**Background**

Grid utilities repair masts and lines on slopes that no truck reaches. Tools, insulators and cement go up by hired helicopter or on foot. Several utilities want to buy, by tender, a battery-powered multirotor cargo drone that carries slung loads and lowers them on a line from a hover. The maker plans 200 a year. It has a general machining and sheet-metal shop, and suppliers for castings, forgings, profiles, composites, plastics, springs, coatings and electronics.

**Goals**

- Carry 150 kg on the hook and lower it 15 m, at 0.3 m/s or faster over the whole line.
- Hover for at least 4 minutes with that load.
- Weigh 108 kg ready to fly, without the load.
- Stay in the air long enough to set the load down if any one rotor stops.
- Let the load swing 30° from plumb without damage to line or airframe.
- Free itself at once if the line snags.
- Pack down for transport and set up again without tools.
- Change batteries without tools within two minutes; no battery over 20 kg.
- Let a field crew replace landing gear and blades with hand tools.

**Constraints**

- The buyers' chargers fix the supply at 67.5 V. Rated motor power is 37.2 kW in all.
- Rotors turning, it must stay within a landing pad 5 m across.
- Packed down, it must fit a trailer bay of 2.0 × 1.5 m, 1.1 m high.
- It works in rain and site dust. Water that gets in must get out.
- It must survive a landing without load at three times its weight.
- Production cost: 28,000 euros without batteries.

---

**What 150 kg on a line asks for**

The hook pulls 1,470 N, and the line has to leave the airframe on the centre of thrust. I total the aircraft as 37 kg of frame, nose, skids and winch, 29 kg of batteries, 34 kg of outer arms, 19 kg of rotors and about 5 kg of cable: 124 kg. That is over the target, so I reckon with 274 kg in the air. Each of four lifting points then carries 672 N in a hover. At full thrust, 518 kgf in all, each carries 1,270 N, and that sizes the arms.

**Eight rotors inside a 5 m pad**

Four single rotors of up to 2.07 m would fit the pad and hover more cheaply, but one stopped rotor brings everything down. Eight 1,575 mm rotors side by side need a ring 5.7 m across. Eight in four coaxial pairs sweep about 4.36 m, so I take those and accept that eight drives of 76 kgf give 518 kgf together, not 608.

The 37.2 kW divides into eight outrunners of 4,650 W, rated at 22 N m. Hubs sit directly on the bells, without gearing. Momentum theory gives 8 kW for each pair in a loaded hover, taken as one disc without losses. I estimate 9.8 kW, which is 26 N m and 1,800 rpm at each motor: above the rating and below the 48 N m peak. A thermistor in the winding watches this short-time duty. Two 6004 bearings carry each shaft, whose 745 N of thrust is light for them.

**Arms that fold with their cables in**

Detachable arms would need heavy connectors for four power leads each. Arms folded downward don't fit: the outer arm is 715 mm to the rotor axis, and the arm line is 610 mm above the ground. So the arms fold level, the rear one of each side first (144°) and the front one outside it (122°).

At the fold, full thrust bends the arm with 1,270 N × 0.715 m = 908 N m. If the vertical 12 mm hinge pin takes all of it as a couple between ears 79 mm apart, each ear bears 11.5 kN and the pin sees 102 MPa of shear. A lever hooks round a 64 mm collar and keeps the arm from swinging. The folding force runs through the lever's pivot, so it can't open the lever, and an indexing plunger locks it. A second plunger holds the folded arm: 100 N on the pod is 2.4 kN on its pin, 30 mm from the hinge.

The tubes are 55 mm outside. The outer tube's 2.5 mm wall sees 154 MPa where it leaves the tongue, and the rear stub's 4 mm wall 169 MPa at its socket. Wrapped carbon of the same section would save about 2.4 kg. That doesn't close the mass gap, and the cost aim decides for drawn 7075, sawn and drilled.

**A frame between packs and winch**

Two 12 mm 7075 side frames, pocketed to 3 mm webs, and two cross frames meet in four milled arm sockets. A welded frame would need its four arm seats machined afterwards. Here dowels set them, and M8 screws clamp. A hollow 40 mm beam across the middle carries the battery dock above and the winch below.

One 29 kg battery breaks the 20 kg limit, so there are two of 14.6 kg. They slide down tapered rails onto floating contacts, and one turning bar between them holds both.

**Leading 650 A to eight controllers**

A loaded hover draws about 650 A. Two copper bars are fed in the middle, so each end carries 325 A through 108 mm², or 3 A/mm², and 4.5 A/mm² beside a screw hole. They lie in a sealed insulating box, so how warm bars and joints get must be worked out before release. Each controller has its own pair of 16 mm² leads through frame, stub and tube. At the fold the leads cross in a corrugated sleeve, and three loose turns in the outer tube give the slack. Eight finned cases beside the tubes put the controllers in the rotors' wash.

**A winch that stays narrow**

On the full drum the windings reach a radius of 78 mm: at most 1,470 N × 0.078 m = 115 N m, against a gear motor rated at 125 N m with a spring brake. At 610°/s the line moves at about 0.8 m/s there, and at 0.34 m/s on the bare core. A wide drum would need a level wind. A bed 16 mm wide takes four turns a layer and keeps the line within about 4° of square. The price is twelve layers that wedge the flanges apart, so these taper from 15 mm at the root to 5 mm.

The line leaves through a polished trumpet of 24 mm radius, six line diameters, so a swinging load meets no edge. The floor of the hoist cover guides the winch frame and keeps most of the side load off the two load cells. A hot-wire cutter, with its own fuse and trigger, frees a snagged line.

**Where rain gets in and out**

Sealed motors would run hotter at this overload. I let air in through eight holes in each motor base and out at the bell's seam, driven by vanes in its lid. The same openings drain the motor, whichever way up it hangs. The nose's shells lap only round the front, and there the hood's lip stands inside the chin's rim, so rain can seep in. The lip must go outside and run further back, or the seam needs a gasket. The computer and radio are sealed, and the converters are potted; the signal hub's board has no coating in the model yet and needs one. The skid tubes have drain holes.

**Made 200 times a year**

Metal parts are cut, milled, turned or bent, because 200 aircraft don't pay for many dies. The motor mount is a length of 6063 profile, about 100 m a year. Forks, levers and latch seats serve both hands, which makes 800 of each. Moulds go only to plastic parts: pod covers, lenses, controller brackets, blade rests and the two nose shells. Motor windings and magnets, controllers, blades, batteries, gear motor, load cells, hook and sensors are bought.

**Building and mending it**

The winch is hung on the beam first. Side frames, bonded arm roots and cross frames follow, then the corner dowels. The battery dock with its bars, the skids and the nose come next. Each outer arm is finished on the bench and pinned to its fork. Then come terminals, covers, hook, rotors and batteries. A skid comes off with its leg screws and the braces' screws and sleeves, once its lamp's lead is unplugged under the hood; a blade is freed by taking off the hub plate.

**Check against the brief**

The buyers' answers on weight and power hold up the release of the model that follows, which has no lighter frame or arms.

- **150 kg load:** lifted, but above rated motor torque; to be tested. First the motors' maker has to state how long they bear 26 N m; if that is under four minutes, they must grow. Within rated torque the aircraft carries about 105 kg.
- **15 m of line, 0.3 m/s:** met. The drum holds 16.3 m, and the slowest layer runs at 0.34 m/s.
- **4 minutes:** to be tested. 60 Ah at 650 A is 5.5 minutes to empty, or 4.4 with a fifth held back.
- **108 kg:** missed by about 16 kg. Aluminium tubes are part of it. Carbon ones would win back only 2.4 kg, so I ask the buyers: is 124 kg acceptable, or will they pay for a lighter frame and arms?
- **One rotor stopped:** to be tested. Unless other arms take more, its partner must hold 68.5 kgf with about 41 N m, and it gives 76 kgf only for seconds. Lowering 15 m takes 42 turns of the drum, at least 25 s at 610°/s. So the flight control, which isn't in the model yet, must leave 53 kgf each to that arm and the one opposite, and give the other two 84 kgf each: 274 kgf in all. On the opposite arm it must idle the rotor that turns the same way as the partner, so that their torques cancel. The six working motors then give about 32 N m each at 2,000 rpm, or 6.7 kW. If a tenth of that stays as heat in a stator of 1.6 kg, and no air carries it off, the stator warms by 1 K a second, 25 K in all. The winding itself gets hotter than that; how much, the test must show.
- **30° swing:** the trumpet guides the line; the winch frame is to be tested, together with the 1.2 mm hoist cover that takes its side load.
- **Snagged line:** cutter fitted; to be tested.
- **Folding without tools:** met. It packs only with the rear arms folded first, but nothing prevents the other order. With both front arms folded and both rear arms spread, 2 × 13.9 kg × (0.90 + 0.14) m, less 2 kg m for the nose, make 27 kg m: the weight lies 218 mm behind the hook with batteries and 284 mm without. Rear legs raked by 11° would bear only to 205 mm and let it tip backward. Mine are raked by 27° and bear to 340 mm, so it stands in any order, on ground that falls by up to about 5°.
- **Batteries:** 14.6 kg each, met; the two minutes are to be tested.
- **Skids and blades by hand tools:** met.
- **67.5 V and 37.2 kW:** met as ratings, with 67.5 V packs and 8 × 4,650 W = 37.2 kW. The loaded hover takes 8 × 4.9 kW = 39.2 kW, so I ask the buyers whether they allow that for minutes.
- **5 m pad:** met, 4.36 m.
- **Trailer bay:** met, about 1.55 × 1.2 m and 0.89 m high.
- **Rain and dust:** to be tested, once the nose's seam is changed and the signal hub's board is coated.
- **Landing at three times its weight:** to be tested. A rear leg takes about 930 N, up to 187 mm out from its knee, and sees 175 MPa.
- **28,000 euros:** not costed, which must be done before release. Drawn tube, sawn profile, parts common to both hands and few dies serve it.

design.py (build123d, millimetres) builds the pieces and their assembly, and ends with product, the parts list, where each made piece names the folder of its shop programs. Its other words: bodies: what moves as one, the first standing still; joins: how the copies of a body hold; joints: a tree, each at 0 in the pose drawn; stops: copies that meet at the end of a range; couples: gears, screws, belts and cables; followers: pushed along until they touch; springs: their two ends; cables: drawn only; order: each copy with the way it comes from, and how far; show: about six seconds of the product at work; carries: the load of its use; yearly: how many are made in a year; spec: the ratings, loads, sizes and flows of such a product; drives: what moves each axis; tools: tool points with their payload; balances: it walks, flies, swims or balances. Part 1 of 4:

FILE: design.py
"""Coaxial cargo drone for 150 kg slung loads: four folding arms, eight rotors, two drop-in batteries and a winch.

The nose points to -y and the skids stand on z = 0."""

import functools
import math

from build123d import *


# ---------------------------------------------------------------- layout
ARM_Z = 610                     # arm axes above the floor
FRAME_Y = -22                   # middle of the centre frame
CORNER_X, CORNER_Y = 185, 236   # its outer corners, through which the arm axes pass
ARM_ANGLE = 41.5                # arms ahead of and behind the beam
FRONT_REACH, REAR_REACH = 1055, 1121    # corner to rotor axis
POD_LEAN = 4                    # rotor axes lean inward
FOLD_X = -715                   # fold pin, from the rotor axis
FRONT_FOLD, REAR_FOLD = 122, 144        # fold angles
PARKED = 1.5

# ---------------------------------------------------------------- centre frame
PLATE, SIDE_WEB = 12, 3         # the side frames are faced to this, since the beam and the sockets seat on opposite faces
FRAME_HALF = 46                 # half the height of the frame at its corners
FRAME_LOW = -170                # underside of the side frames, from the arm axes
INSIDE_X = CORNER_X - PLATE
CROSS_END = INSIDE_X - 1        # the cross frames end short of the side frames: their dowels alone set the width
CROSS_WINDOWS = ((-128, -34), (-18, 18), (34, 128))
NOTCH = 24                      # half the height of the cable ways at the corners
CORNER_SCREWS, CORNER_SCREW_Z = (27, 53), 36    # M8: from the corner, and from the arm axis
CORNER_DOWEL, DOWEL_D, DOWEL_L, DOWEL_SUNK = 40, 8, 22, 10      # two on each face take the arm's moment, 15 kN each at full thrust
DOWEL_SEAT, DOWEL_HOLE = DOWEL_D - 0.02, DOWEL_D + 0.03     # reamed tight in the sockets, and to a push fit in the frames
WING, WING_LENGTH, SOCKET_HALF, SOCKET_BOX, SOCKET_MOUTH, SOCKET_FLOOR = 18, 61, 38, 66, 108, 16
SOCKET_PIN_X, SOCKET_STEP, SOCKET_TOP, SOCKET_POCKET = 56, 12, 41, 32
SOCKET_FLANK, SOCKET_HOLLOW = 31, (8, 34.5)     # floors of its side pockets; floor and half width of the hollow between its wings
BEAM, BEAM_Z, BEAM_PORT = 40, 525, 13           # centre beam: size, height, screw ports
DUCT_LOW, DUCT_HIGH, DUCT_HALF, DUCT_DEPTH, DUCT_SHEET = 547, 636, 176, 24, 1
DUCT_SCREWS = ((-162, -18), (122, -18))
GUIDE, GUIDE_LOW, GUIDE_HIGH, GUIDE_SCREW_Z = 20, 447, 540, (457, 525)
RAIL_FACES, RAIL_TOP, RAIL_TAPER = (29, 43.5), 620, (20, 4)     # from the side frame; lead-in, long and to each side
PACK_Y, PACK_W, PACK_T, PACK_Z, PACK_NOSE, PACK_TOP = 120, 270, 150, 455, 690, 700
CARRIER_Z, CARRIER_T, CARRIER_SCREWS = BEAM_Z + BEAM / 2, 15, ((-138, 0), (138, 0))
BAR_Z, BAR_Y, BAR_W, BAR_T, BAR_HALF = CARRIER_Z + CARRIER_T, 16, 18, 6, 126
BAR_SCREWS, CARRIER_HALF = (64, 82, 100, 118), 37.5
GASKET, GASKET_SET = 3, 2       # foam under the dock and the bus covers, free and squeezed
DOCK_Z, DOCK_TOP, DOCK_HALF, DOCK_BOSS = BAR_Z + GASKET_SET, 640, (50, 42), 10
DOCK_SCREWS, DOCK_FOOT, DOCK_FOOT_X = [(x, y) for x in (-40, 40) for y in (-33, 33)], (30, 16), 26
DOCK_FLOAT, DOCK_GAP = 1.2, 1.5     # its contacts float further than the rails let a pack stray; room under the pack's nose
LUG_REACH, LUG_HIGH, LUG_GROMMET, SLOT_Y = 10, 18, 12, 41.2     # cable lugs and the holes over them; way down past the carrier
BUS_COVER, BUS_WALL, BUS_RIB, BUS_COVER_SCREWS = (51, 131, 36, 23), 3, 6, (73, 109)     # from, to, half width, top; half the rib
LATCH_Z, LATCH_H, LATCH_HALF, LATCH_SPIGOT, LATCH_CATCH_Z = PACK_NOSE + 1, 22, (9, 20), 14, 10
LATCH_FOOT, LATCH_SCREW_X = (26, 8), 19

# ---------------------------------------------------------------- arms and hinges
TUBE, TUBE_WALL, STUB_WALL, TUBE_SEAT = 55, 2.5, 4, 55.4     # a glue line of 0.1 to 0.3 on drawn tube
LEAD_IN = 0.8
TUBE_END = 42                   # past the rotor axis
TUBE_HOLES = (-205, -165)       # cable outlets to the controllers
FORK_BACK, FORK_HALF, FORK_IN, FORK_OUT, FORK_GAP = -47, 45, -55, 47, 68.2
FORK_CONE, FORK_SLEEVE, FORK_FLOOR, FORK_PIN_X, FORK_WEB = -130, -165, -75, -88, -13.5
FORK_POCKETS, FORK_SIDES, FORK_WAY = (29, 40), (-39, -29, 29), 50    # floors of its pockets above and below and in its sides; cable way
PIN_Y, PIN_D, EAR = 44, 12, 16
TONGUE, TONGUE_CUT, COLLAR, COLLAR_START, COLLAR_END, TONGUE_PIN_X, LUG = 33, 16, 64, 40, 88, 16, 13
TONGUE_WAY = 49
BUSH_D, BUSH_L = 16, 20
PIVOT, GRIP, LEVER_W, LEVER_EDGE = (-40, 13), COLLAR / 2 + 0.03, 29.6, 2.5
STOP_X, STOP_PLAY = 34, 0.5     # a set screw in the fork's back wall pushes the collar into the lever's hook, until no play is left
EYE = math.hypot(*PIVOT) - GRIP - STOP_PLAY
SEAT_TOP, SEAT_W, SEAT_SCREWS, SEAT_HOLE = 3.2, 30, ((-39, -27), (10, -39.5)), 6.2
LEVER_X = FORK_OUT + SEAT_W / 2
CHEEK, PIVOT_SUNK = 6, 3.8      # the lever's pivot is borne in the fork and in a cheek
SENSOR_AT, SENSOR_D, SENSOR_L, MAGNET = (-24, 39.3), 6.5, 16, (4, 3)     # Hall switch in the fork's ear, and its magnet in the lever
LEAD_X, LEAD_POCKET, LEAD_POCKET_AT = 27.5, (18, 5), 22     # way of its lead: down through the ear, and past the tongue into the web
CATCH_PIN, CATCH_TRAVEL, CATCH_THREAD, CATCH_LONG, CATCH_NUT = 5, 6, 10, 10, 5      # indexing plungers, M10x1
CATCH_HOLE, LEVER_CATCH = CATCH_PIN + 0.2, (-35, 31)        # in the lever's side
# The plunger that holds a folded arm, M16x1.5: 100 N on the pod are 2.4 kN on its pin, and bend it with 110 MPa
FOLD_PIN, FOLD_TRAVEL, FOLD_THREAD = 10, 7, 16
FOLD_CATCH, FOLD_HOLE, FOLD_SEAT, FOLD_EAR = (30, 28), FOLD_PIN + 0.2, 5.5, 73      # radius and angle from the hinge pin; its seat in the tongue; the ear round it
SLEEVE_D, SLEEVE_GRIP, SLEEVE_ENDS, GRIP_LEAD = 32, (-32, -20), (-60, 160), 20.5     # corrugated sleeve round the cables at the fold
WAY_EDGE = 3                    # chamfers into which the sleeve runs
BALL_D, DETENT_DEPTH, DETENT_R, DETENT_FLOOR, UNLATCHED = 6, 0.6, 5, -19, 50     # greased ball in shallow notches, with flanks of 23 degrees
BALL_Z = PIVOT[1] - EYE + DETENT_DEPTH - BALL_D / 2

# ---------------------------------------------------------------- pods
MOUNT_R, MOUNT_WALL, MOUNT_HALF, FOOT_Z = 56, 2.5, 62, 60
FOOT_CIRCLE, WEB_X = 84, 30     # motor screws and the mount's cross walls
MOUNT_EAR = (-74, 24, 35)       # tip, inner face and half height of the ears
PAD_X, COVER_X, COVER_SCREW, REST_X, REST_Y, REST_SCREW_Z = 58, 40, (51, 44), 20, 58, 52
CASE_IN, CASE_OUT, CASE_Y, CASE_T, CASE_HALF, CASE_POCKET, FIN = -252, -56, 32, 34, 48, 21, 11
CASE_SCREW = (-65, 22)          # into the mount's ears
BRACKET_SCREWS, BRACKET_SCREW_Y, BRACKET_T = (-245, -65), 47, 3
BRACKET_HALF, BRACKET_NOTCH, HORN = 55, 24, (-242, -200, 17)    # its horns: from, to, and their peak before it is rounded
FIN_PITCH, GROOVE, GROOVES, FIRST_GROOVE = 7, 5, 16, -63
ESC_X, ESC_SCREW = -156, (-175, 37)
COVER_R, COVER_BORE, COVER_HALF, COVER_WALL, COVER_EDGE = 77, 60, 75, 2.5, 32
LENS_HALF, LENS_LOW, LENS_HIGH, FLUTES, FLUTE_PITCH = 46, -33, 27, 19, 3.5
VENTS, VENT_PITCH, VENT_Z, VENT_H, BEAD = 13, 6.4, -48, 22, (44, -63)     # the bead round the vents: half width and foot
COVER_HOLES, COVER_NOTCH_Y = [(61, -24), (61, 24)], 40      # drains in its top, and notches in its rim
COVER_RIBS, MOUNT_RIBS = (52, 60), (-22, -4)    # upright ribs: to each side of the lens, and along the flanks of the mount
LAMP_BOARD, LAMP_SCREW, BOARD_T = (76, 36), 33, 1.6

# ---------------------------------------------------------------- motors and rotors (heights from the arm axis)
CAN, YOKE_BORE, STATOR_D, STATOR_BORE, STACK, STACK_Z = 153, 148, 140, 104, 34, 89
FOOT_D, FOOT_T, BASE_TOP = 108, 4, 128
BEARING_Z, BEARING = (70, 116), (20, 42, 12)    # 6004
CAP_Z, SHAFT_END, FLANGE_Z, BELL_Z, HUB_Z, SHAFT_BORE = 69.5, 69.8, 133, 140, 145, (12, 78)
SEAM_Z, FAN_Z, VANES, VANE = 134, 138, 12, ((36, 1.5), (80, 7))     # the bell's fan blows out at the seam; its vanes by radius and half width
YOKE_LAP, YOKE_SCREWS, LUG_BORE = 10, 6, 137    # the vanes end in lugs, and the yoke is screwed to every second one
INLET_D, INLET_Z, INLET_ANGLES = 14, 71.5, (25, 65)     # air inlets and drains of each pocket in the base
HUB_SCREWS = [(x, y) for x in (-10, 10) for y in (-15, 15)]
HUB_T, HUB_GAP, HUB_PLATE, HUB_BLOCK = 9, 14, 6, (28.5, 22)
HUB_EYE, HUB_EYE_Y = (20, 9), 19.5      # opening in each side of the block, and its floor
BLADE_PIVOT, ROTOR_R, ROOT_R, ROOT_T, ROOT_END, ROOT_BORE = 50, 787.5, 19, 12.4, 29, 12
BLADE_Z = HUB_Z + HUB_T + HUB_GAP / 2
HUB_TOP, BLADE_WASHER = HUB_Z + HUB_T + HUB_GAP + HUB_PLATE, (HUB_GAP - ROOT_T) / 2
BLADE_RING = BLADE_WASHER - 0.3     # leaves the root 0.3 of play, which the wave washer inside the ring takes up
# Station from the pivot, chord, thickness, pitch angle, leading edge ahead of the pivot, camber in per cent, share of the root's square section
BLADE = [(14, 36, 11, 0, 18, 0, 1), (32, 36, 11, 0, 18, 0, 1), (54, 50, 11, 8, 20, 0.5, 0.5), (82, 74, 11, 17, 23, 2, 0.1),
         (115, 97, 10.5, 22, 27, 3, 0), (145, 104, 10, 23, 30, 3.5, 0), (215, 100, 9, 20, 34, 4, 0), (300, 91, 8, 16, 37, 4, 0),
         (400, 81, 7, 13, 38, 4, 0), (500, 71, 6, 11, 36, 4, 0), (590, 61, 5, 9, 32, 4, 0), (660, 52, 4.2, 8, 27, 4, 0),
         (700, 45, 3.6, 8, 22, 4, 0), (725, 34, 3, 8, 16, 4, 0), (ROTOR_R - BLADE_PIVOT, 13, 2.2, 8, 5, 4, 0)]
# Control points along the chord: thickness of the aerofoil and of the root
FOIL = [(0, 0, 0), (0, 0.85, 1.25), (0.2, 1.5, 1), (0.6, 1, 1), (0.9, 0.25, 1.25), (1, 0, 0)]

# ---------------------------------------------------------------- nose
SHELL, BELT_Z, CHIN_Z, HOOD_Z = 3, 660, 535, 742
BELT = [(69, -504), (155, -428), (218, -345), (222, -300), (198, -199)]     # front corner, cheek, and back to the rear corner
KEEL = [(66, -478), (138, -424), (186, -335), (189, -300), (170, -199)]
CREASE, SHOULDER, CROWN = (63, -468, 694), (157, -316, 724), (35, -378, HOOD_Z)
FACETS = [((0, -504, 668), (63, -504, 668), CREASE), ((0, -468, 694), CREASE, CROWN), (CREASE, SHOULDER, CROWN),
          (CREASE, (152, -428, 667), SHOULDER), (SHOULDER, (130, -205, HOOD_Z), (112, -310, HOOD_Z)),
          (SHOULDER, (222, -300, 688), (186, -205, 728))]
WINDOW_W, WINDOW_H, WINDOW_Z, WINDOW_T = 100, 92, 605, 1.5
LIP_DEPTH, LIP_INSETS, LIP_END = 4, (3.4, 4.6, 5.9), -352     # the hood's lip in the chin: its root, its tip and its inside
TURRET_Y, TURRET_D, TURRET_H, TURRET_CIRCLE, COLLAR_D, COLLAR_FLOOR = -298, 100, 144, 76, 150, 4
ANTENNA, ANTENNA_Z, POST, POST_TOP = (178, -284), 725, (146, -322), 705
TRAY_Z, TRAY_T, TRAY_FRONT, TRAY_SCREWS, TRAY_SCREW_Z = 556, 5, -452, (-100, -35, 35, 100), 575
TRAY_BEND, UNIT_HOLE = 8, 3.6
NOSE_SHEET, RAIL_SCREW_Z = 2, 648       # the gussets and the turret stand hang on the cross frame's top rail
GUSSET_X, GUSSET_TAB, GUSSET_FOOT, GUSSET_FEET = 122.5, (101, 10), (139, -300, -374), ((132, -308), (132, -366))
GUSSET_SCREWS = [(x, RAIL_SCREW_Z) for x in (-110, 110)]
STAND_HALF, STAND_LOW, STAND_FRONT, STAND_TAB = 40, 586, -332, 19
STAND_SCREWS = [(x, z) for x in (-26, 26) for z in (596, RAIL_SCREW_Z)]
CHIN_SCREWS = [(x * side, y) for side in (-1, 1) for x, y in ((128, -345), (50, -426))]
HUB_AT, HUB_BOARD, HUB_HOLES, HUB_LIFT = (-64, -333), (110, 96), (102, 88), 10
PLUG_PITCH, PLUG_ROWS, FEED_PLUG, COMPUTER_PLUG = 16, (38, 23), (47, 6), (47, -20)
SIGNAL_PLUGS, BACKUP_AT = ((30, -39), (12, -39)), (-4, -410)
COMPUTER_AT, CONVERTER_AT, RADIO_AT, ALTIMETER_AT = (72, -378), (64, -308), (-62, -404), (0, -350)
RADAR_Z, CAMERA_Z = 590, 632

# ---------------------------------------------------------------- skids
SKID_D, SKID_WALL, SKID_BEND, LEG_X, LEG_TOP, KNEE_Z, SPLAY = 25, 3, 70, 201, 490, 420, 17
SKID_BENDS = [SKID_BEND, 50, *[SKID_BEND] * 4, 50, SKID_BEND]       # from the front knee; toe and heel are tighter
LEG_Y, RAKE, BRACE_Z = (-280, 212), (-24, 27), (350, 265)   # front, rear; the skids bear to 340 aft, so that it stands with only its front arms folded
HUMP = [(336, -172, SKID_D / 2), (320, -100, 74), (318, 38, 74), (331, 112, SKID_D / 2)]
SKID_DRAIN, DRAIN_FROM_HUMP = 4, 60     # a hole under each foot lets out the rain that runs down the open legs
LEG_SCREW_Z, LEG_SOCKET, LEG_SEAT = (452, 478), 16, SKID_D + 0.2
LEG_HOLE, BRACE_HOLE, LAMP_HOLE = 8.2, 7.3, 6.3     # for the sleeves through which the screws clamp
BRACE_D, BRACE_WALL, BRACE_END, BRACE_SCREWS, LUG_T, LUG_TIP = 22, 2, 32, (46, 80), 5, 94
LAMP_Z, LAMP_BOX, LAMP_BOLT = 175, (48, 92, 23), 20

# ---------------------------------------------------------------- winch
DRUM_X, DRUM_Z, DRUM_CORE, DRUM_FLANGE, DRUM_HALF, DRUM_RIM, LINE_R = 54, 355, 60, 170, 29, 5, 78
LINE_D, DRUM_BED, DRUM_ROOT, DRUM_FILLET = 4, 16, 15, 4
WINCH_FROM, WINCH_TO, WINCH_W, WINCH_H, WINCH_WALL = -55, 125, 80, 200, 5
WINCH_LOW, CELL_X = DRUM_Z - WINCH_H / 2, (-40, 110)
GEAR_CIRCLE, DRUM_CIRCLE, AXLE_CIRCLE, FAIRLEAD_SCREW, HOME_X = 84, 30, 64, 22, -22
FAIRLEAD_D, FAIRLEAD_DEEP, FAIRLEAD_SEAT, THROAT, TRUMPET, TRUMPET_LIP = 56, 24, 8, (4, -4), 24, 6
WINCH_WINDOWS = [(-42, -6, -38, 80), (10, 110, 58, 82)]     # below the guide the walls stay whole: they carry the fairlead's side load
HOIST_Z, HOIST_FRONT, HOIST_REAR, HOIST_TOP, HOIST_SHEET, HOIST_SCREW = 300, -145, 100, 443, 1.2, (50, 456)
HOIST_HALF = INSIDE_X - 0.3     # welded and coated, the cover still slides in between the side frames
HOOK_TOP, HOOK_RING, MAGNET_H, BUFFER_H, LINE_LENGTH = 214, (36, 48), 4, 8, 15000

# ---------------------------------------------------------------- openings of the hoist cover
HOIST_VENT, HOIST_DRAIN = (35, 55, 340, 410), (73, 314)

# ---------------------------------------------------------------- screw threads: pitch, tap drill, clearance hole
THREAD = {3: (0.5, 2.5, 3.4), 4: (0.7, 3.3, 4.5), 5: (0.8, 4.2, 5.5), 6: (1, 5, 6.6), 8: (1.25, 6.8, 9), 10: (1, 9, 11), 12: (1.75, 10.2, 13.5), 16: (1.5, 14.5, 17.5)}
X, Y, Z = Vector(1, 0, 0), Vector(0, 1, 0), Vector(0, 0, 1)
UP, DOWN = (Align.CENTER, Align.CENTER, Align.MIN), (Align.CENTER, Align.CENTER, Align.MAX)
BOTH = (-1, 1)


def polar(r, angle):
    return r * math.cos(math.radians(angle)), r * math.sin(math.radians(angle))


def circle(d, count, first=0):
    return [polar(d / 2, first + 360 * k / count) for k in range(count)]


def on(point, normal=Z):
    """A place on a face: its z points out of the metal."""
    return Location(Plane(point, z_dir=normal))


def holes(places, d, depth):
    with Locations(*places):
        Cylinder(d / 2, depth, align=DOWN, mode=Mode.SUBTRACT)


def tapped(places, d, depth):
    """Blind threads, drilled two pitches deeper."""
    holes(places, d, depth)
    holes(places, THREAD[d][1], depth + 2 * THREAD[d][0])


def clear(places, d, depth):
    holes(places, THREAD[d][2], depth)


def mouth(place, d, size):
    with Locations(place):
        Cone(d / 2, d / 2 + size, size, align=DOWN, mode=Mode.SUBTRACT)


def tube_seat(place, depth):
    """The bonded seat of an arm tube, with its lead-in."""
    holes([place], TUBE_SEAT, depth)
    mouth(place, TUBE_SEAT, LEAD_IN)


def outline(points, plane=Plane.XY):
    """A face through corners (x, y) or (x, y, radius)."""
    with BuildSketch() as sketch:
        with BuildLine():
            Polyline(*[p[:2] for p in points], close=True)
        make_face()
        for x, y, radius in (p for p in points if len(p) > 2):
            fillet(sketch.vertices().sort_by_distance((x, y, 0))[0], radius)
    face = sketch.sketch.face()
    return plane * (face if face.normal_at().Z > 0 else -face)


def mirrored(half):
    """A whole outline from its half at +x."""
    return [*half, *[(-p[0], *p[1:]) for p in half[::-1]]]


def turned(profile):
    """Revolves (radius, z) corners about z."""
    revolve(outline(profile, Plane.XZ), Axis.Z)


def rectangle(x0, x1, y0, y1, radius=0, plane=Plane.XY):
    return outline([(*p, radius) if radius else p for p in ((x0, y0), (x1, y0), (x1, y1), (x0, y1))], plane)


def block(x0, x1, y0, y1, z0, z1, radius=0, mode=Mode.ADD):
    extrude(rectangle(x0, x1, y0, y1, radius, Plane.XY.offset(min(z0, z1))), abs(z1 - z0), mode=mode)


# ================================================================ centre frame
SIDE_END = CORNER_Y - 8
SIDE_WINDOWS = [(-150, 112, -62, 28), (-160, 160, -138, -106)]
SIDE_RECESSES = [(132, 173, -60, 38), (152, 178, -100, -66), (-178, -156, -100, -48), (-150, -108, -100, -68), (-88, -2, -100, -68), (46, 132, -100, -68),
                 *[(x0, x1, -164, -144) for x0, x1 in ((-236, -108), (-88, -38), (-18, 62), (82, 132), (152, 212))]]
BEAM_SCREWS = [(y, z) for y in (-BEAM_PORT, BEAM_PORT) for z in (-BEAM_PORT, BEAM_PORT)]


def corner_dowels(half):
    return [on((way * (half - CORNER_DOWEL), z * CORNER_SCREW_Z, PLATE / 2)) for way in BOTH for z in BOTH]


def make_side_frame():
    """Ladder beam, the same on both sides; x runs aft from the frame's middle and y up from the arm axes."""
    def end(way, leg):
        horn, knee = abs(leg - FRAME_Y) + 18, LEG_TOP - ARM_Z
        corners = [(horn, FRAME_LOW, 8), (horn, knee, 8), (184, knee, 16), (184, -FRAME_HALF, 9), (SIDE_END, -FRAME_HALF), (SIDE_END, -NOTCH),
                   (198, -NOTCH, 9), (198, NOTCH, 9), (SIDE_END, NOTCH), (SIDE_END, FRAME_HALF)]
        return [(way * p[0], *p[1:]) for p in corners]

    def at(y, z):
        return on((y - FRAME_Y, z - ARM_Z, PLATE / 2))

    with BuildPart() as frame:
        extrude(outline(end(1, LEG_Y[1]) + end(-1, LEG_Y[0])[::-1]), PLATE / 2, both=True)
        for window in SIDE_WINDOWS:
            block(*window, -PLATE, PLATE, 12, Mode.SUBTRACT)
        for recess in SIDE_RECESSES:
            block(*recess, SIDE_WEB / 2, PLATE, 9, Mode.SUBTRACT)
            block(*recess, -PLATE, -SIDE_WEB / 2, 9, Mode.SUBTRACT)
        clear([on((way * (CORNER_Y - d), z * CORNER_SCREW_Z, PLATE / 2)) for way in BOTH for d in CORNER_SCREWS for z in BOTH], 8, PLATE)
        holes(corner_dowels(CORNER_Y), DOWEL_HOLE, PLATE)
        clear([at(y, BEAM_Z + z) for y, z in BEAM_SCREWS], 6, PLATE)
        clear([at(way * PACK_Y, z) for way in BOTH for z in GUIDE_SCREW_Z], 5, PLATE)
        clear([at(way * HOIST_SCREW[0], HOIST_SCREW[1]) for way in BOTH], 5, PLATE)
        holes([at(y, z) for y in LEG_Y for z in LEG_SCREW_Z], 6, PLATE)
        holes([on((*p, PLATE / 2)) for p in DUCT_SCREWS], 4, PLATE)
    return frame.part


def make_cross_frame():
    """Front and rear beam, with three cable windows; the front one carries the avionics tray, its gussets and the turret stand."""
    with BuildPart() as frame:
        extrude(outline(mirrored([(CROSS_END, -FRAME_HALF), (CROSS_END, -NOTCH), (148, -NOTCH, 9), (148, NOTCH, 9), (CROSS_END, NOTCH), (CROSS_END, FRAME_HALF)])), PLATE / 2, both=True)
        for x0, x1 in CROSS_WINDOWS:
            block(x0, x1, -26, 30, -PLATE, PLATE, 12, Mode.SUBTRACT)
        clear([on((way * (CORNER_X - d), z * CORNER_SCREW_Z, PLATE / 2)) for way in BOTH for d in CORNER_SCREWS for z in BOTH], 8, PLATE)
        holes(corner_dowels(CORNER_X), DOWEL_HOLE, PLATE)
        clear([on((x, z - ARM_Z, PLATE / 2)) for x, z in [(x, TRAY_SCREW_Z) for x in TRAY_SCREWS] + GUSSET_SCREWS + STAND_SCREWS], 5, PLATE)
    return frame.part


# The socket's two seats: the way along each from the corner, and its normal into the socket
SEATS = [(Vector(*polar(1, -90 - ARM_ANGLE)), Vector(*polar(1, -ARM_ANGLE))), (Vector(*polar(1, 180 - ARM_ANGLE)), Vector(*polar(1, 90 - ARM_ANGLE)))]
SOCKET_SCREWS = [on(along * d + Z * z * CORNER_SCREW_Z, -out) for along, out in SEATS for d in CORNER_SCREWS for z in BOTH]
SOCKET_DOWELS = [on(along * CORNER_DOWEL + Z * z * CORNER_SCREW_Z, -out) for along, out in SEATS for z in BOTH]


def octagon(y0, y1, half, cut, plane):
    return outline([(y0 + cut, -half), (y1 - cut, -half), (y1, cut - half), (y1, half - cut), (y1 - cut, half), (y0 + cut, half), (y0, half - cut), (y0, cut - half)], plane)


def make_arm_socket():
    """Corner piece: two wings that embrace the frame, and a barrel for the stub along +x."""
    def wing(along, out, side):
        tip = along * WING_LENGTH + out * WING
        root = tip - along * ((abs(tip.Y) - SOCKET_HALF) / abs(along.Y))
        return [tuple(along * WING_LENGTH)[:2], (tip.X, tip.Y, 3), (root.X, root.Y, 11), (SOCKET_STEP, side * SOCKET_HALF)]

    with BuildPart() as socket:
        extrude(outline([(0, 0, 7.5), *wing(*SEATS[0], -1), *wing(*SEATS[1], 1)[::-1]]), FRAME_HALF, both=True)
        extrude(octagon(-SOCKET_HALF, SOCKET_HALF, SOCKET_TOP, 15, Plane.YZ.offset(SOCKET_STEP)), SOCKET_BOX - SOCKET_STEP)
        revolve(outline([(SOCKET_BOX, 0), (SOCKET_BOX, 37.5), (SOCKET_MOUTH - 18, 37.5), (SOCKET_MOUTH, 31), (SOCKET_MOUTH, 0)]), Axis.X)
        for way in BOTH:
            block(16, 49, -19, 19, way * SOCKET_POCKET, way * FRAME_HALF, 6.5, Mode.SUBTRACT)
            extrude(rectangle(16, 61, -21, 21, 6.5, Plane.XZ.offset(way * SOCKET_FLANK)), way * 10, mode=Mode.SUBTRACT)
        floor, half = SOCKET_HOLLOW
        extrude(rectangle(-half, half, -NOTCH, NOTCH, 10.5, Plane.YZ.offset(floor)), -60, mode=Mode.SUBTRACT)
        tube_seat(on((SOCKET_MOUTH, 0, 0), X), SOCKET_MOUTH - SOCKET_FLOOR)
        holes([on((SOCKET_MOUTH, 0, 0), X)], TUBE - 2 * STUB_WALL, 160)     # cable way
        holes([on((SOCKET_PIN_X, 0, SOCKET_TOP))], 6, 2 * SOCKET_TOP)
        tapped(SOCKET_SCREWS, 8, 12)
        holes(SOCKET_DOWELS, DOWEL_SEAT, DOWEL_SUNK + 1)
    return socket.part


def beam_section():
    """Hollow 40 x 40 profile with a screw port in each corner."""
    half, core = BEAM / 2, BEAM / 2 - 12
    with BuildSketch() as section:
        RectangleRounded(BEAM, BEAM, 2)
        add(outline(mirrored([(core, -15, 1.5), (core, -core, 2), (17, -core, 1.5), (17, core, 1.5), (core, core, 2), (core, 15, 1.5)])), mode=Mode.SUBTRACT)
        with Locations(*BEAM_SCREWS):
            Circle(THREAD[6][1] / 2, mode=Mode.SUBTRACT)
    return section.sketch


def make_centre_beam():
    """Carries the battery dock above and the winch below."""
    with BuildPart() as beam:
        extrude(Plane.YZ * beam_section(), INSIDE_X, both=True)
        holes([on((way * INSIDE_X, y, z), X * way) for way in BOTH for y, z in BEAM_SCREWS], 6, 18)
        holes([on((x, 0, BEAM / 2)) for x in CELL_X], 14, 10)
        clear([on((x, 0, BEAM / 2)) for x in CELL_X], 8, BEAM)
        holes([on((*p, BEAM / 2)) for p in CARRIER_SCREWS], 5, 10)
    return beam.part


def channel(width, height, sheet, radius):
    """Corners of a bent U that opens toward +y, its outside on y = 0."""
    half = width / 2
    return mirrored([(half, 0, radius + sheet), (half, height), (half - sheet, height), (half - sheet, sheet, radius)][::-1])


def make_cable_duct():
    """Sheet channel inside each side frame; x along it, z inward."""
    with BuildPart() as duct:
        extrude(outline(channel(DUCT_HIGH - DUCT_LOW, DUCT_DEPTH, DUCT_SHEET, DUCT_SHEET), Plane.YZ), DUCT_HALF, both=True)
        clear([on((x, 0, DUCT_SHEET)) for x, _ in DUCT_SCREWS], 4, DUCT_SHEET)
    return duct.part


GUIDE_OUTLINE = [(0, GUIDE_LOW), (65, GUIDE_LOW, 2), (65, PACK_Z, 2), (RAIL_FACES[1], PACK_Z), (RAIL_FACES[1], RAIL_TOP - RAIL_TAPER[0]), (38, RAIL_TOP, 2),
                 (RAIL_FACES[0], RAIL_TOP, 2), (RAIL_FACES[0], GUIDE_HIGH, 10), (0, GUIDE_HIGH)]


def make_battery_guide():
    """A rail that reaches past the pack's middle, tapered on three sides, and a ledge that the pack stands on."""
    with BuildPart() as guide:
        extrude(outline([(p[0], p[1] - PACK_Z, *p[2:]) for p in GUIDE_OUTLINE]), GUIDE)
        top, (long, deep) = RAIL_TOP - PACK_Z, RAIL_TAPER
        for face, way in ((0, 1), (GUIDE, -1)):
            extrude(outline([(top - long, face), (top, face + way * deep), (top, face)], Plane.YZ), 50, both=True, mode=Mode.SUBTRACT)
        tapped([on((0, z - PACK_Z, GUIDE / 2), -X) for z in GUIDE_SCREW_Z], 5, 20)
    return guide.part


LUGS = [(x, way * (BAR_Y + LUG_REACH)) for x in BAR_SCREWS for way in BOTH]
DOCK_FEET = [(x * DOCK_FOOT_X, y * BAR_Y) for x in BOTH for y in BOTH]


def bus_outline(end):
    """Plan of the carrier and its gasket: wider under the dock."""
    x, y = DOCK_HALF
    return outline(mirrored([(x + 1, -y, 3), (x + 9, -CARRIER_HALF, 12), (end, -CARRIER_HALF, 4), (end, CARRIER_HALF, 4), (x + 9, CARRIER_HALF, 12), (x + 1, y, 3)]))


def make_bus_carrier():
    """Insulating bed of the two bus bars, and floor of their sealed box."""
    bed = CARRIER_T - BAR_T
    with BuildPart() as carrier:
        extrude(bus_outline(145), CARRIER_T)
        for way in BOTH:
            block(-BAR_HALF - 0.2, BAR_HALF + 0.2, way * BAR_Y - BAR_W / 2 - 0.2, way * BAR_Y + BAR_W / 2 + 0.2, bed, CARRIER_T, 5.5, Mode.SUBTRACT)
        holes([on((way * x, side * BAR_Y, bed)) for way in BOTH for side in BOTH for x in BAR_SCREWS], 8, 3.5)
        holes([on((*p, bed)) for p in DOCK_FEET], 12, 4)
        clear([on((*p, CARRIER_T)) for p in (*CARRIER_SCREWS, *DOCK_SCREWS)], 5, CARRIER_T)
        holes([on((way * x, 0, CARRIER_T)) for way in BOTH for x in BUS_COVER_SCREWS], 4, CARRIER_T)
    return carrier.part


def make_bus_bar():
    """108 mm2 of tinned copper, fed in the middle, so that each end carries two arms: 3 A/mm2 in a hover with 150 kg.."""
    with BuildPart() as bar:
        block(-BAR_HALF, BAR_HALF, -BAR_W / 2, BAR_W / 2, 0, BAR_T, 6)
        holes([on((way * x, 0, BAR_T)) for way in BOTH for x in BAR_SCREWS], 6, BAR_T)
        clear([on((way * DOCK_FOOT_X, 0, BAR_T)) for way in BOTH], 6, BAR_T)
    return bar.part


def make_bus_gasket():
    """Closed-cell foam over the carrier and the bars, open only under the dock's feet and inside the covers."""
    start, end, half, _ = BUS_COVER
    with BuildPart() as gasket:
        extrude(bus_outline(end + 1), GASKET)
        for way in BOTH:
            block(way * (start + BUS_WALL), way * (end - BUS_WALL), BUS_WALL - half, half - BUS_WALL, 0, GASKET, 3, Mode.SUBTRACT)
        with Locations(*DOCK_FEET):
            Box(DOCK_FOOT[0] + 1, DOCK_FOOT[1] + 1, GASKET, align=UP, mode=Mode.SUBTRACT)
        holes([on((*p, GASKET)) for p in DOCK_SCREWS], DOCK_BOSS + 0.5, GASKET)
    return gasket.part


def make_bus_cover():
    """Closed box over eight terminals. Its rim squeezes the gasket until the rib between plus and minus stands on the carrier;
    each lead leaves through a grommet.."""
    start, end, half, top = BUS_COVER
    with BuildPart() as cover:
        block(start, end, -half, half, GASKET_SET, top, 6)
        for way in BOTH:
            block(start + BUS_WALL, end - BUS_WALL, way * BUS_RIB, way * (half - BUS_WALL), GASKET_SET, top - BUS_WALL, 5.5, Mode.SUBTRACT)
        block(start + BUS_WALL + 1, end - BUS_WALL - 1, -BUS_RIB, BUS_RIB, 0, GASKET_SET)
        holes([on((*p, top)) for p in LUGS], LUG_GROMMET, BUS_WALL)
        clear([on((x, 0, top)) for x in BUS_COVER_SCREWS], 4, top)
    return cover.part


def rod(d, length, thread, depth):
    with BuildPart() as post:
        turned([(0, 0), (d / 2 - 0.5, 0), (d / 2, 0.5), (d / 2, length - 0.5), (d / 2 - 0.5, length), (0, length)])
        tapped([on((0, 0, length)), on((0, 0, 0), -Z)], thread, depth)
    return post.part


LATCH_FLOOR = DOCK_TOP - DOCK_GAP - LATCH_Z
HOOD_POST = (10, POST_TOP - TRAY_Z, 4, 11)
LATCH_INDEX = [on((x, y, LATCH_CATCH_Z), (x, y, 0)) for x, y in circle(LATCH_SPIGOT, 4)]
INDEX_DEPTH = 3.5, 0.3 * CATCH_HOLE     # and the drill's point


def make_latch_post():
    """Stands on the dock between the packs."""
    with BuildPart() as post:
        half, foot = LATCH_HALF[0], LATCH_FLOOR + LATCH_FOOT[1]
        block(-LATCH_FOOT[0], LATCH_FOOT[0], -half, half, LATCH_FLOOR, foot, 3)
        block(-11, 11, -half, half, foot, 0, 3)
        Cylinder(LATCH_SPIGOT / 2 - 0.05, LATCH_H + 0.2, align=UP)
        holes(LATCH_INDEX, CATCH_HOLE, INDEX_DEPTH[0])
        with Locations(*[place * Pos(0, 0, -INDEX_DEPTH[0]) for place in LATCH_INDEX]):
            Cone(0, CATCH_HOLE / 2, INDEX_DEPTH[1], align=DOWN, mode=Mode.SUBTRACT)
        tapped([on((0, 0, LATCH_H + 0.2))], 5, 7)
        clear([on((way * LATCH_SCREW_X, 0, foot)) for way in BOTH], 5, LATCH_FOOT[1])
    return post.part


LATCH_CATCH = on((0, LATCH_HALF[1], LATCH_CATCH_Z), Y)


def make_battery_latch():
    """Turn bar over the noses of both packs; turned a quarter, it lies in the gap between them. The knob of its catch is its handle."""
    with BuildPart() as latch:
        x, y = LATCH_HALF
        block(-x, x, -y, y, 0, LATCH_H, 2)
        holes([on((0, 0, LATCH_H))], LATCH_SPIGOT, LATCH_H)
        holes([LATCH_CATCH], 10, y)
    return latch.part


# ================================================================ arms
def stub_length(reach):
    return reach + FOLD_X + FORK_FLOOR - SOCKET_FLOOR


def stub_holes(reach):
    return [on((x, 0, TUBE / 2)) for x in (SOCKET_PIN_X - SOCKET_FLOOR, stub_length(reach) + FORK_PIN_X - FORK_FLOOR)]


def tube(d, wall, start, end):
    with BuildSketch(Plane.YZ.offset(start)) as ring:
        Circle(d / 2)
        Circle(d / 2 - wall, mode=Mode.SUBTRACT)
    extrude(ring.sketch, end - start, dir=X)


def stub(reach):
    with BuildPart() as piece:
        tube(TUBE, STUB_WALL, 0, stub_length(reach))
        holes(stub_holes(reach), 6.2, TUBE)
    return piece.part


def make_front_stub():
    return stub(FRONT_REACH)


def make_rear_stub():
    return stub(REAR_REACH)


POD = Rot(0, -POD_LEAN, 0)
TUBE_LOCKS = [POD * on((WEB_X, 0, way * 32), Z * way) for way in BOTH]
TUBE_OUTLETS = [on((x, way * TUBE / 2, 0), Y * way) for x in TUBE_HOLES for way in BOTH]
TUBE_PIN = on((FOLD_X + TONGUE_PIN_X, 0, TUBE / 2))


def make_arm_tube():
    with BuildPart() as piece:
        tube(TUBE, TUBE_WALL, FOLD_X, TUBE_END)
        holes([TUBE_PIN], 6.2, TUBE)
        holes(TUBE_LOCKS, 6.2, 14)
        holes(TUBE_OUTLETS, 25, 12)
    return piece.part


FORK_TAPS = [on((FORK_OUT, y, z * way), X) for y, z in SEAT_SCREWS for way in BOTH]
FORK_PIVOTS = [on((FORK_OUT, PIVOT[0], PIVOT[1] * way), X) for way in BOTH]
FOLD_STOP = Vector(*polar(*FOLD_CATCH))
FORK_CATCHES = [on(FOLD_STOP + (0, PIN_Y, way * FORK_HALF), Z * way) for way in BOTH]
FORK_LEADS = [on((LEAD_X, SENSOR_AT[0], way * FORK_HALF), Z * way) for way in BOTH]
FORK_EAR, FORK_BEVEL = FORK_HALF - FORK_GAP / 2, 14
FORK_NECK = [(30.5, FORK_SLEEVE), (30.5, FORK_CONE), (40, FORK_IN)]


def make_hinge_fork():
    """Inner half of the fold: a sleeve on the stub that flares into a channel, open toward +y. Turned over, it serves the other hand."""
    lump = PIN_Y + EAR
    with BuildPart() as fork:
        extrude(outline([(FORK_IN, FORK_BACK), (FORK_OUT, FORK_BACK), (FORK_OUT, 52), (40, FOLD_EAR, 14), (13, FOLD_EAR, 14), (-2, lump, 14),
                         (-42, lump, 10), (FORK_IN, 42)]), FORK_HALF, both=True)
        chamfer([e for e in fork.edges().filter_by(Plane.XY) if e.center().Y > 40], 4)
        for way in BOTH:
            extrude(outline([(FORK_BACK, way * (FORK_HALF - FORK_BEVEL)), (FORK_BACK + FORK_BEVEL, way * FORK_HALF), (FORK_BACK, way * FORK_HALF)], Plane.YZ), 60, both=True, mode=Mode.SUBTRACT)
        revolve(outline([(FORK_SLEEVE, 0), *[(x, r) for r, x in FORK_NECK], (FORK_IN, 0)]), Axis.X)
        gap, back = FORK_GAP / 2, -TONGUE - STOP_PLAY
        extrude(outline([(back, -gap, 8.5), (FOLD_EAR, -gap), (FOLD_EAR, gap), (back, gap, 8.5)], Plane.YZ.offset(FORK_WEB)), 70, mode=Mode.SUBTRACT)
        for way in BOTH:
            block(-50, -20, -28, 48, way * FORK_POCKETS[0], way * FORK_HALF, 6.5, Mode.SUBTRACT)
            block(-12, 24, -26, 28, way * FORK_POCKETS[1], way * FORK_HALF, 6.5, Mode.SUBTRACT)
        extrude(rectangle(-50, 24, -24, 24, 8, Plane.XZ.offset(-FORK_SIDES[0])), 20, mode=Mode.SUBTRACT)
        extrude(rectangle(-50, -20, -24, 24, 8, Plane.XZ.offset(-FORK_SIDES[1])), 20, mode=Mode.SUBTRACT)
        extrude(rectangle(-50, -19, -25, 25, 8, Plane.XZ.offset(-FORK_SIDES[2])), -40, mode=Mode.SUBTRACT)
        tube_seat(on((FORK_SLEEVE, 0, 0), -X), FORK_FLOOR - FORK_SLEEVE)
        holes([on((FORK_WEB, 0, 0), X)], FORK_WAY, 70)
        mouth(on((FORK_WEB, 0, 0), X), FORK_WAY, WAY_EDGE)
        holes([on((FORK_OUT, SENSOR_AT[0], way * SENSOR_AT[1]), X) for way in BOTH], SENSOR_D + 0.1, FORK_OUT - LEAD_X)
        holes(FORK_LEADS, 5, FORK_EAR + 0.5)
        holes([on((FORK_WEB, -LEAD_POCKET_AT, way * LEAD_POCKET_AT), X) for way in BOTH], *LEAD_POCKET)
        holes(FORK_CATCHES, FOLD_THREAD, FORK_EAR)
        holes([on((STOP_X, FORK_BACK, 0), -Y)], 8, back - FORK_BACK)
        holes([on((0, PIN_Y, FORK_HALF))], PIN_D, 2 * FORK_HALF)
        holes([on((FORK_PIN_X, 0, FORK_HALF))], 6, 2 * FORK_HALF)
        tapped(FORK_TAPS, 6, 11)
        holes(FORK_PIVOTS, 8, PIVOT_SUNK)
        tapped(FORK_PIVOTS, 6, PIVOT_SUNK + 13)
    return fork.part


def tongue(fold):
    """Outer half of the fold. When the arm is folded its heel lies on the fork's web, and the catch stands in a hole, or in a notch in its back."""
    out, along = Vector(*polar(-FORK_WEB, 180 - fold)), Vector(*polar(1, 90 - fold))
    start, crown = Vector(0, PIN_Y) + out + along * 3, Vector(0, PIN_Y) + Vector(*polar(LUG, 188 - fold))
    end = start + along * ((TONGUE - start.Y) / along.Y)
    with BuildPart() as piece:
        with BuildSketch() as plan:
            add(outline([(-LUG, -TONGUE + 2), (0, -TONGUE), (FORK_OUT + 1, -TONGUE), (FORK_OUT + 1, TONGUE), (end.X, TONGUE, 8.5), (start.X, start.Y), (crown.X, crown.Y), (-LUG, PIN_Y)]))
            with Locations((0, PIN_Y)):
                Circle(LUG)
            split(bisect_by=Plane.YZ.offset(COLLAR_START), keep=Keep.BOTTOM)
        extrude(plan.sketch, TONGUE, both=True)
        for way in BOTH:
            extrude(outline([(-TONGUE, way * (TONGUE - TONGUE_CUT)), (TONGUE_CUT - TONGUE, way * TONGUE), (-TONGUE, way * TONGUE)], Plane.YZ), 50, both=True, mode=Mode.SUBTRACT)
        with Locations(on((COLLAR_START, 0, 0), X)):
            Cylinder(COLLAR / 2, COLLAR_END - COLLAR_START, align=UP)
        tube_seat(on((COLLAR_END, 0, 0), X), COLLAR_END)
        holes([on((COLLAR_END, 0, 0), X)], TONGUE_WAY, COLLAR_END + LUG)
        mouth(on((-LUG, 0, 0), -X), TONGUE_WAY, WAY_EDGE)
        holes([on((0, PIN_Y, TONGUE))], BUSH_D, 2 * TONGUE)
        holes([on((TONGUE_PIN_X, 0, TONGUE))], 6, 2 * TONGUE)
        seat = FOLD_STOP.rotate(Axis.Z, -fold)
        holes([on(seat + (0, PIN_Y, way * TONGUE), Z * way) for way in BOTH], FOLD_HOLE, FOLD_SEAT)
    return piece.part


def make_front_tongue():
    return tongue(FRONT_FOLD)


def make_rear_tongue():
    return tongue(REAR_FOLD)


# Turned pieces: (radius, z) corners of the outside from the bottom up, and of the bore from the top down
HINGE_BUSH = [(7.5, -BUSH_L), (BUSH_D / 2 + 0.025, 1 - BUSH_L), (BUSH_D / 2 + 0.025, 0), (11, 0), (11, 1)], [(6.3, 1), (PIN_D / 2, 0.7), (PIN_D / 2, -BUSH_L)]
CLIP_Z = -2 * FORK_HALF - 0.1
HINGE_PIN = [(5.2, CLIP_Z - 4.5), (PIN_D / 2 - 0.035, CLIP_Z - 3.7), (PIN_D / 2 - 0.035, 0), (9, 0), (9, 2.2), (8.2, 3)], []     # pressing closes the bushes by 0.04


def solid_of(outside, bore):
    turned([*outside, *(bore or [(0, outside[-1][1]), (0, outside[0][1])])])


def make_hinge_bush():
    with BuildPart() as bush:
        solid_of(*HINGE_BUSH)
    return bush.part


def make_hinge_pin():
    """Headed pin with a groove for a DIN 6799 clip of size 9."""
    with BuildPart() as pin:
        solid_of(*HINGE_PIN)
        revolve(outline([(4.5, CLIP_Z), (7, CLIP_Z), (7, CLIP_Z - 1.15), (4.5, CLIP_Z - 1.15)], Plane.XZ), Axis.Z, mode=Mode.SUBTRACT)
    return pin.part


LEVER_OPEN = 90 + math.degrees(math.atan2(PIVOT[1] - EYE - SEAT_TOP, PIVOT[0] - FORK_BACK))


def make_lever():
    """Arches over the tongue's collar and hooks down to the point opposite its pivot, so that the arm can't push it open. A catch in the cheek locks it there."""
    (y, z), hook = PIVOT, Vector(PIVOT).normalized() * -GRIP
    with BuildPart() as lever:
        with BuildSketch() as side:
            add(outline([(y - EYE, z), (y - EYE, 32, 22), (-22, 47, 30), (14, 47, 40), (84, 9, 5), (78, -3, 5), (45, 5, 7), (41, -16, 4), (hook.X - 2, -16, 3), (hook.X, hook.Y), PIVOT]))
            with Locations(PIVOT):
                Circle(EYE)
            with Locations(Vector(PIVOT).normalized() * STOP_PLAY / 2):
                SlotCenterToCenter(STOP_PLAY, 2 * GRIP, rotation=math.degrees(math.atan2(z, y)), mode=Mode.SUBTRACT)
        extrude(side.sketch, LEVER_W / 2, both=True)
        chamfer(lever.edges().filter_by(Plane.XY), LEVER_EDGE)
        with Locations(*[Vector(y, z) + Vector(*polar(EYE - DETENT_DEPTH + DETENT_R, -90 - angle)) for angle in (0, UNLATCHED)]):  # detents
            Hole(DETENT_R + 0.02)
        holes([on((y, z, LEVER_W / 2))], 8, LEVER_W)
        holes([on((*LEVER_CATCH, LEVER_W / 2))], CATCH_HOLE, LEVER_W)
        holes([on((*SENSOR_AT, way * LEVER_W / 2), Z * way) for way in BOTH], MAGNET[0] + 0.1, MAGNET[1])
    return lever.part

def jaw(*top):
    """Outline of the latch seat and its cheek, up to a height with or without a corner radius."""
    gap = TONGUE + STOP_PLAY
    return outline([(FORK_BACK, *top), (FORK_BACK, -31, 6), (FORK_BACK + 14, -FORK_HALF, 6), (18, -FORK_HALF, 6), (28, -gap, 1),
                    (TONGUE_CUT - gap, -gap, 8), (-gap, TONGUE_CUT - gap, 8), (-gap, *top)])


def make_latch_cheek():
    """Bears the outer end of the lever's pivot, and its catch."""
    with BuildPart() as cheek:
        with BuildSketch() as side:
            add(jaw(LEVER_CATCH[1], 6))
            with Locations(LEVER_CATCH):
                Circle(10)
        extrude(side.sketch, CHEEK / 2, both=True)
        holes([on((*LEVER_CATCH, CHEEK / 2))], 10, CHEEK)
        holes([on((*p, CHEEK / 2)) for p in SEAT_SCREWS], SEAT_HOLE, CHEEK)
        holes([on((*PIVOT, CHEEK / 2))], 8, CHEEK)
    return cheek.part


def make_latch_seat():
    """Lower jaw under the collar; it houses the detent and stops the open lever."""
    with BuildPart() as seat:
        extrude(jaw(SEAT_TOP), SEAT_W / 2, both=True)
        holes([on((*p, SEAT_W / 2)) for p in SEAT_SCREWS], SEAT_HOLE, SEAT_W)
        holes([on((PIVOT[0], SEAT_TOP, 0), Y)], BALL_D + 0.2, SEAT_TOP - DETENT_FLOOR)
    return seat.part


SPRING_TOP = BALL_Z - 2.35     # the ball lies in its last coil
SPRING = {"wire": 1, "outer": 5.8, "active_coils": 9, "free_length": 22, "fitted_length": SPRING_TOP - DETENT_FLOOR}


def make_detent_spring():
    with BuildPart() as spring:
        Cylinder(SPRING["outer"] / 2, SPRING["fitted_length"], align=UP)
        Hole(SPRING["outer"] / 2 - SPRING["wire"])
    return spring.part


# ================================================================ pods
FOOT_SCREWS = circle(FOOT_CIRCLE, 4, 45)
COVER_SCREWS = [on((COVER_X, way * COVER_SCREW[0], z * COVER_SCREW[1]), X) for way in BOTH for z in BOTH]
REST_SCREWS = {way: [on((REST_X, way * REST_Y, z * REST_SCREW_Z), Y * way) for z in BOTH] for way in BOTH}
EAR_SCREWS = [POD.inverse() * on((CASE_SCREW[0], way * CASE_Y, z * CASE_SCREW[1]), Y * way) for way in BOTH for z in BOTH]
PAD_SCREWS = [on((PAD_X, 0, z * LAMP_SCREW), X) for z in BOTH]


def mount_section():
    """Ring with two cross walls, ears for the controller cases, lands for cover and blade rest, and a pad for the lamp."""
    bore, (tip, inside, _) = MOUNT_R - MOUNT_WALL, MOUNT_EAR
    with BuildSketch() as room:
        Circle(bore)
        with Locations((-WEB_X, 0), (WEB_X, 0)):
            Rectangle(3, 2 * MOUNT_R, mode=Mode.SUBTRACT)
        with Locations(*FOOT_SCREWS):
            Circle(6.5, mode=Mode.SUBTRACT)
        with Locations((WEB_X, 0)):
            Circle(8, mode=Mode.SUBTRACT)
        with Locations((PAD_X, 0)):
            Rectangle(16, 9, mode=Mode.SUBTRACT)
        fillet(room.vertices(), 1.5)
    with BuildSketch() as section:
        Circle(MOUNT_R)
        add(outline([(40, -19), (PAD_X, -19, 1), (PAD_X, 19, 1), (40, 19)]))
        for way in BOTH:
            add(outline([(tip, way * inside, 2), (-40, way * inside), (-40, way * CASE_Y), (tip, way * CASE_Y, 2)]))
            add(outline([(13, way * 38), (COVER_X, way * 38), (COVER_X, way * REST_Y, 2), (13, way * REST_Y, 1)]))
            for x in MOUNT_RIBS:
                add(outline([(x - 2, way * 40), (x + 2, way * 40), (x + 2, way * REST_Y, 1), (x - 2, way * REST_Y, 1)]))
        add(room.sketch, mode=Mode.SUBTRACT)
    return section.sketch


def make_motor_mount():
    """Carries the two motors back to back; the tube passes through at the pod's lean."""
    with BuildPart() as mount:
        extrude(mount_section(), MOUNT_HALF, both=True)
        for way in BOTH:
            with BuildSketch(Plane.XY.offset(way * MOUNT_EAR[2])) as ears:
                add(rectangle(MOUNT_EAR[0], -40, -CASE_Y, CASE_Y))
                Circle(MOUNT_R, mode=Mode.SUBTRACT)
            extrude(ears.sketch, way * MOUNT_HALF, mode=Mode.SUBTRACT)
            holes([on((0, 0, way * MOUNT_HALF), Z * way)], FOOT_D, MOUNT_HALF - FOOT_Z)
            tapped([on((*p, way * FOOT_Z), Z * way) for p in FOOT_SCREWS], 6, 16)
            holes([on((WEB_X, 0, way * FOOT_Z), Z * way)], 11, FOOT_Z - 42)
            holes([on((WEB_X, 0, way * FOOT_Z), Z * way)], 6, FOOT_Z - 10)
        holes([POD.inverse() * on((-90, 0, 0), -X)], TUBE_SEAT, 90 + TUBE_END)
        holes([on((PAD_X, 0, 0), X)], 16, 12)
        holes(PAD_SCREWS, 3, 10)
        holes(EAR_SCREWS, 5, 8)
        tapped(COVER_SCREWS, 4, 9)
        holes(REST_SCREWS[1] + REST_SCREWS[-1], 4, 12)
    return mount.part


CASE_TAPS = [on((x, way * CASE_HALF, BRACKET_SCREW_Y - CASE_Y), Y * way) for x in BRACKET_SCREWS for way in BOTH]


def make_controller_case():
    """Finned tray for one speed controller: x along the arm, z outward from its rim."""
    with BuildPart() as case:
        extrude(outline([(CASE_IN, 0), (CASE_OUT, 0), (CASE_OUT, CASE_T, 6), (CASE_IN, CASE_T, 14)], Plane.XZ), CASE_HALF, both=True)
        x0, x1, y = CASE_IN + 13, CASE_OUT - 17, CASE_HALF - 2.5
        room = [(x0, y, 8.5), (x0, 32, 1), (CASE_IN + 3.5, 32, 6.5), (CASE_IN + 3.5, -32, 6.5), (x0, -32, 1), (x0, -y, 8.5),
                (x1, -y, 8.5), (x1, -13, 1), (CASE_OUT - 3, -13, 6.5), (CASE_OUT - 3, 13, 6.5), (x1, 13, 1), (x1, y, 8.5)]
        extrude(outline(room), CASE_POCKET, mode=Mode.SUBTRACT)
        with Locations(*[(FIRST_GROOVE - k * FIN_PITCH, 0, CASE_T) for k in range(GROOVES)]):
            Box(GROOVE, 2 * CASE_HALF, FIN, align=DOWN, mode=Mode.SUBTRACT)
        with BuildSketch(Plane.XY.offset(CASE_T)) as grid:
            with Locations((-207, 0)), GridLocations(29, 13, 2, 7):
                RectangleRounded(27, 11, 3.2)
        extrude(grid.sketch, -FIN, mode=Mode.SUBTRACT)
        screws = [on((CASE_SCREW[0], way * CASE_SCREW[1], CASE_T)) for way in BOTH]
        clear(screws, 5, CASE_T)
        holes(screws, 10, CASE_T - 8)
        tapped([on((ESC_SCREW[0], way * ESC_SCREW[1], CASE_POCKET), -Z) for way in BOTH], 3, 8)
        tapped(CASE_TAPS, 4, 9)
    return case.part


def bracket_horns():
    """Two ribs along the bracket's edges, which rise toward its inner end."""
    start, end, peak = HORN
    with BuildPart() as horns:
        for y in (-BRACKET_HALF, BRACKET_HALF - 2.6):
            extrude(rectangle(start, end, y, y + 2.6, plane=Plane.XY.offset(BRACKET_T)), peak, taper=1)
        extrude(outline([(start, BRACKET_T), (end, BRACKET_T), (start + 2, peak, 6)], Plane.XZ), BRACKET_HALF, both=True, mode=Mode.INTERSECT)
    return horns.part


def make_controller_bracket():
    """Slotted bridge over (and under) the two cases, with a wall that closes round the tube; z = 0 on the cases."""
    notch = CASE_IN + BRACKET_NOTCH
    with BuildPart() as bracket:
        half = [(-34, -88, 8), (-34, CASE_OUT - 1, 2), (-BRACKET_HALF, CASE_OUT - 1, 6), (-BRACKET_HALF, CASE_IN, 10), (-32, CASE_IN, 6), (-26, notch, 12)]
        extrude(outline([(p[1], p[0], p[2]) for p in mirrored(half)]), BRACKET_T)
        with BuildSketch() as slots:
            with Locations((-152, 0)), GridLocations(37, 1, 3, 1):
                RectangleRounded(15, 92, 4)
        extrude(slots.sketch, BRACKET_T, mode=Mode.SUBTRACT)
        add(bracket_horns())
        extrude(rectangle(notch + 2, notch + 5.4, -31.5, 31.5), -40, taper=1)
        holes([on((notch, 0, -CASE_HALF), -X)], TUBE + 0.4, 10)
        clear([on((x, way * BRACKET_SCREW_Y, BRACKET_T)) for x in BRACKET_SCREWS for way in BOTH], 4, BRACKET_T)
    return bracket.part


def cover_body(inset):
    """The pod cover's barrel, a distance inside its skin."""
    r, z = COVER_R - inset, COVER_HALF - inset
    with BuildPart() as barrel:
        turned([(0, -z), (59, -z), (r, 3 - z, 7 - inset), (r, z - 3, 7 - inset), (59, z), (0, z)])
    return barrel.part


def lens_prism(grow):
    with BuildPart() as prism:
        y, low, high = LENS_HALF + grow, LENS_LOW - grow, LENS_HIGH + grow
        extrude(outline([(-y, low, 4 + grow), (y, low, 4 + grow), (y, high, 4 + grow), (-y, high, 4 + grow)], Plane.YZ.offset(50)), 35, taper=1)
    return prism.part


def cover_vents():
    with BuildPart() as vents:
        with BuildSketch(Plane.YZ.offset(50)) as slots:
            with Locations((0, VENT_Z)), GridLocations(VENT_PITCH, 1, VENTS, 1):
                Rectangle(4, VENT_H)
        extrude(slots.sketch, 35, taper=1)
    return vents.part


def cover_wells():
    """The screw wells, which open outward."""
    with BuildPart() as wells:
        with Locations(*[p * Pos(0, 0, 3) for p in COVER_SCREWS]):
            Cone(4, 4.6, 30, align=UP)
        with Locations(*COVER_SCREWS):
            Cylinder(THREAD[4][2] / 2, 3, align=UP)
    return wells.part


def cover_ribs():
    """Low ribs on the barrel, which the mould leaves along +x."""
    with BuildPart() as ribs:
        for y in (way * y for way in BOTH for y in COVER_RIBS):
            x = math.sqrt(COVER_R ** 2 - y ** 2)
            extrude(outline([(y - 1, -36), (y + 1, -36), (y + 1, 36), (y - 1, 36)], Plane.YZ.offset(x - 1.5)), 3.3, dir=X, taper=3)
    return ribs.part


def cover_bead():
    """Raised lip under and beside the vents."""
    (half, foot), top = BEAD, VENT_Z + VENT_H / 2
    with BuildPart() as bead:
        extrude(outline(mirrored([(half + 1.4, foot - 1.4, 7.4), (half + 1.4, top), (half - 1.4, top), (half - 1.4, foot + 1.4, 4.6)]), Plane.YZ.offset(57)), 23)
        Cylinder(COVER_R + 1.5, 170, mode=Mode.INTERSECT)
        Cylinder(COVER_R - 1, 170, mode=Mode.SUBTRACT)
    return bead.part


def cover_notches():
    with BuildPart() as notches:
        for y in (-COVER_NOTCH_Y, COVER_NOTCH_Y):
            block(COVER_EDGE, 51, y - 4, y + 4, COVER_HALF - 6, COVER_HALF + 30, 2)
    return notches.part


def cover_moulding():
    """Closes the outer side of the mount, with the lamp's window between ribs, and a row of vents."""
    with BuildPart() as cover:
        with Locations(*COVER_SCREWS):
            Cone(6.2, 6.8, 30, align=UP)
        add(cover_body(1), mode=Mode.INTERSECT)
        add(cover_body(0) - cover_body(COVER_WALL))
        add([cover_ribs(), cover_bead()])
        Cylinder(COVER_BORE, 170, mode=Mode.SUBTRACT)
        split(bisect_by=Plane.YZ.offset(COVER_EDGE))
        add([lens_prism(0), cover_vents(), cover_wells(), cover_notches()], mode=Mode.SUBTRACT)
    return cover.part


def make_pod_cover():
    with BuildPart() as cover:
        add(cover_moulding())
        holes([on((*p, COVER_HALF)) for p in COVER_HOLES], 6, 6)
    return cover.part
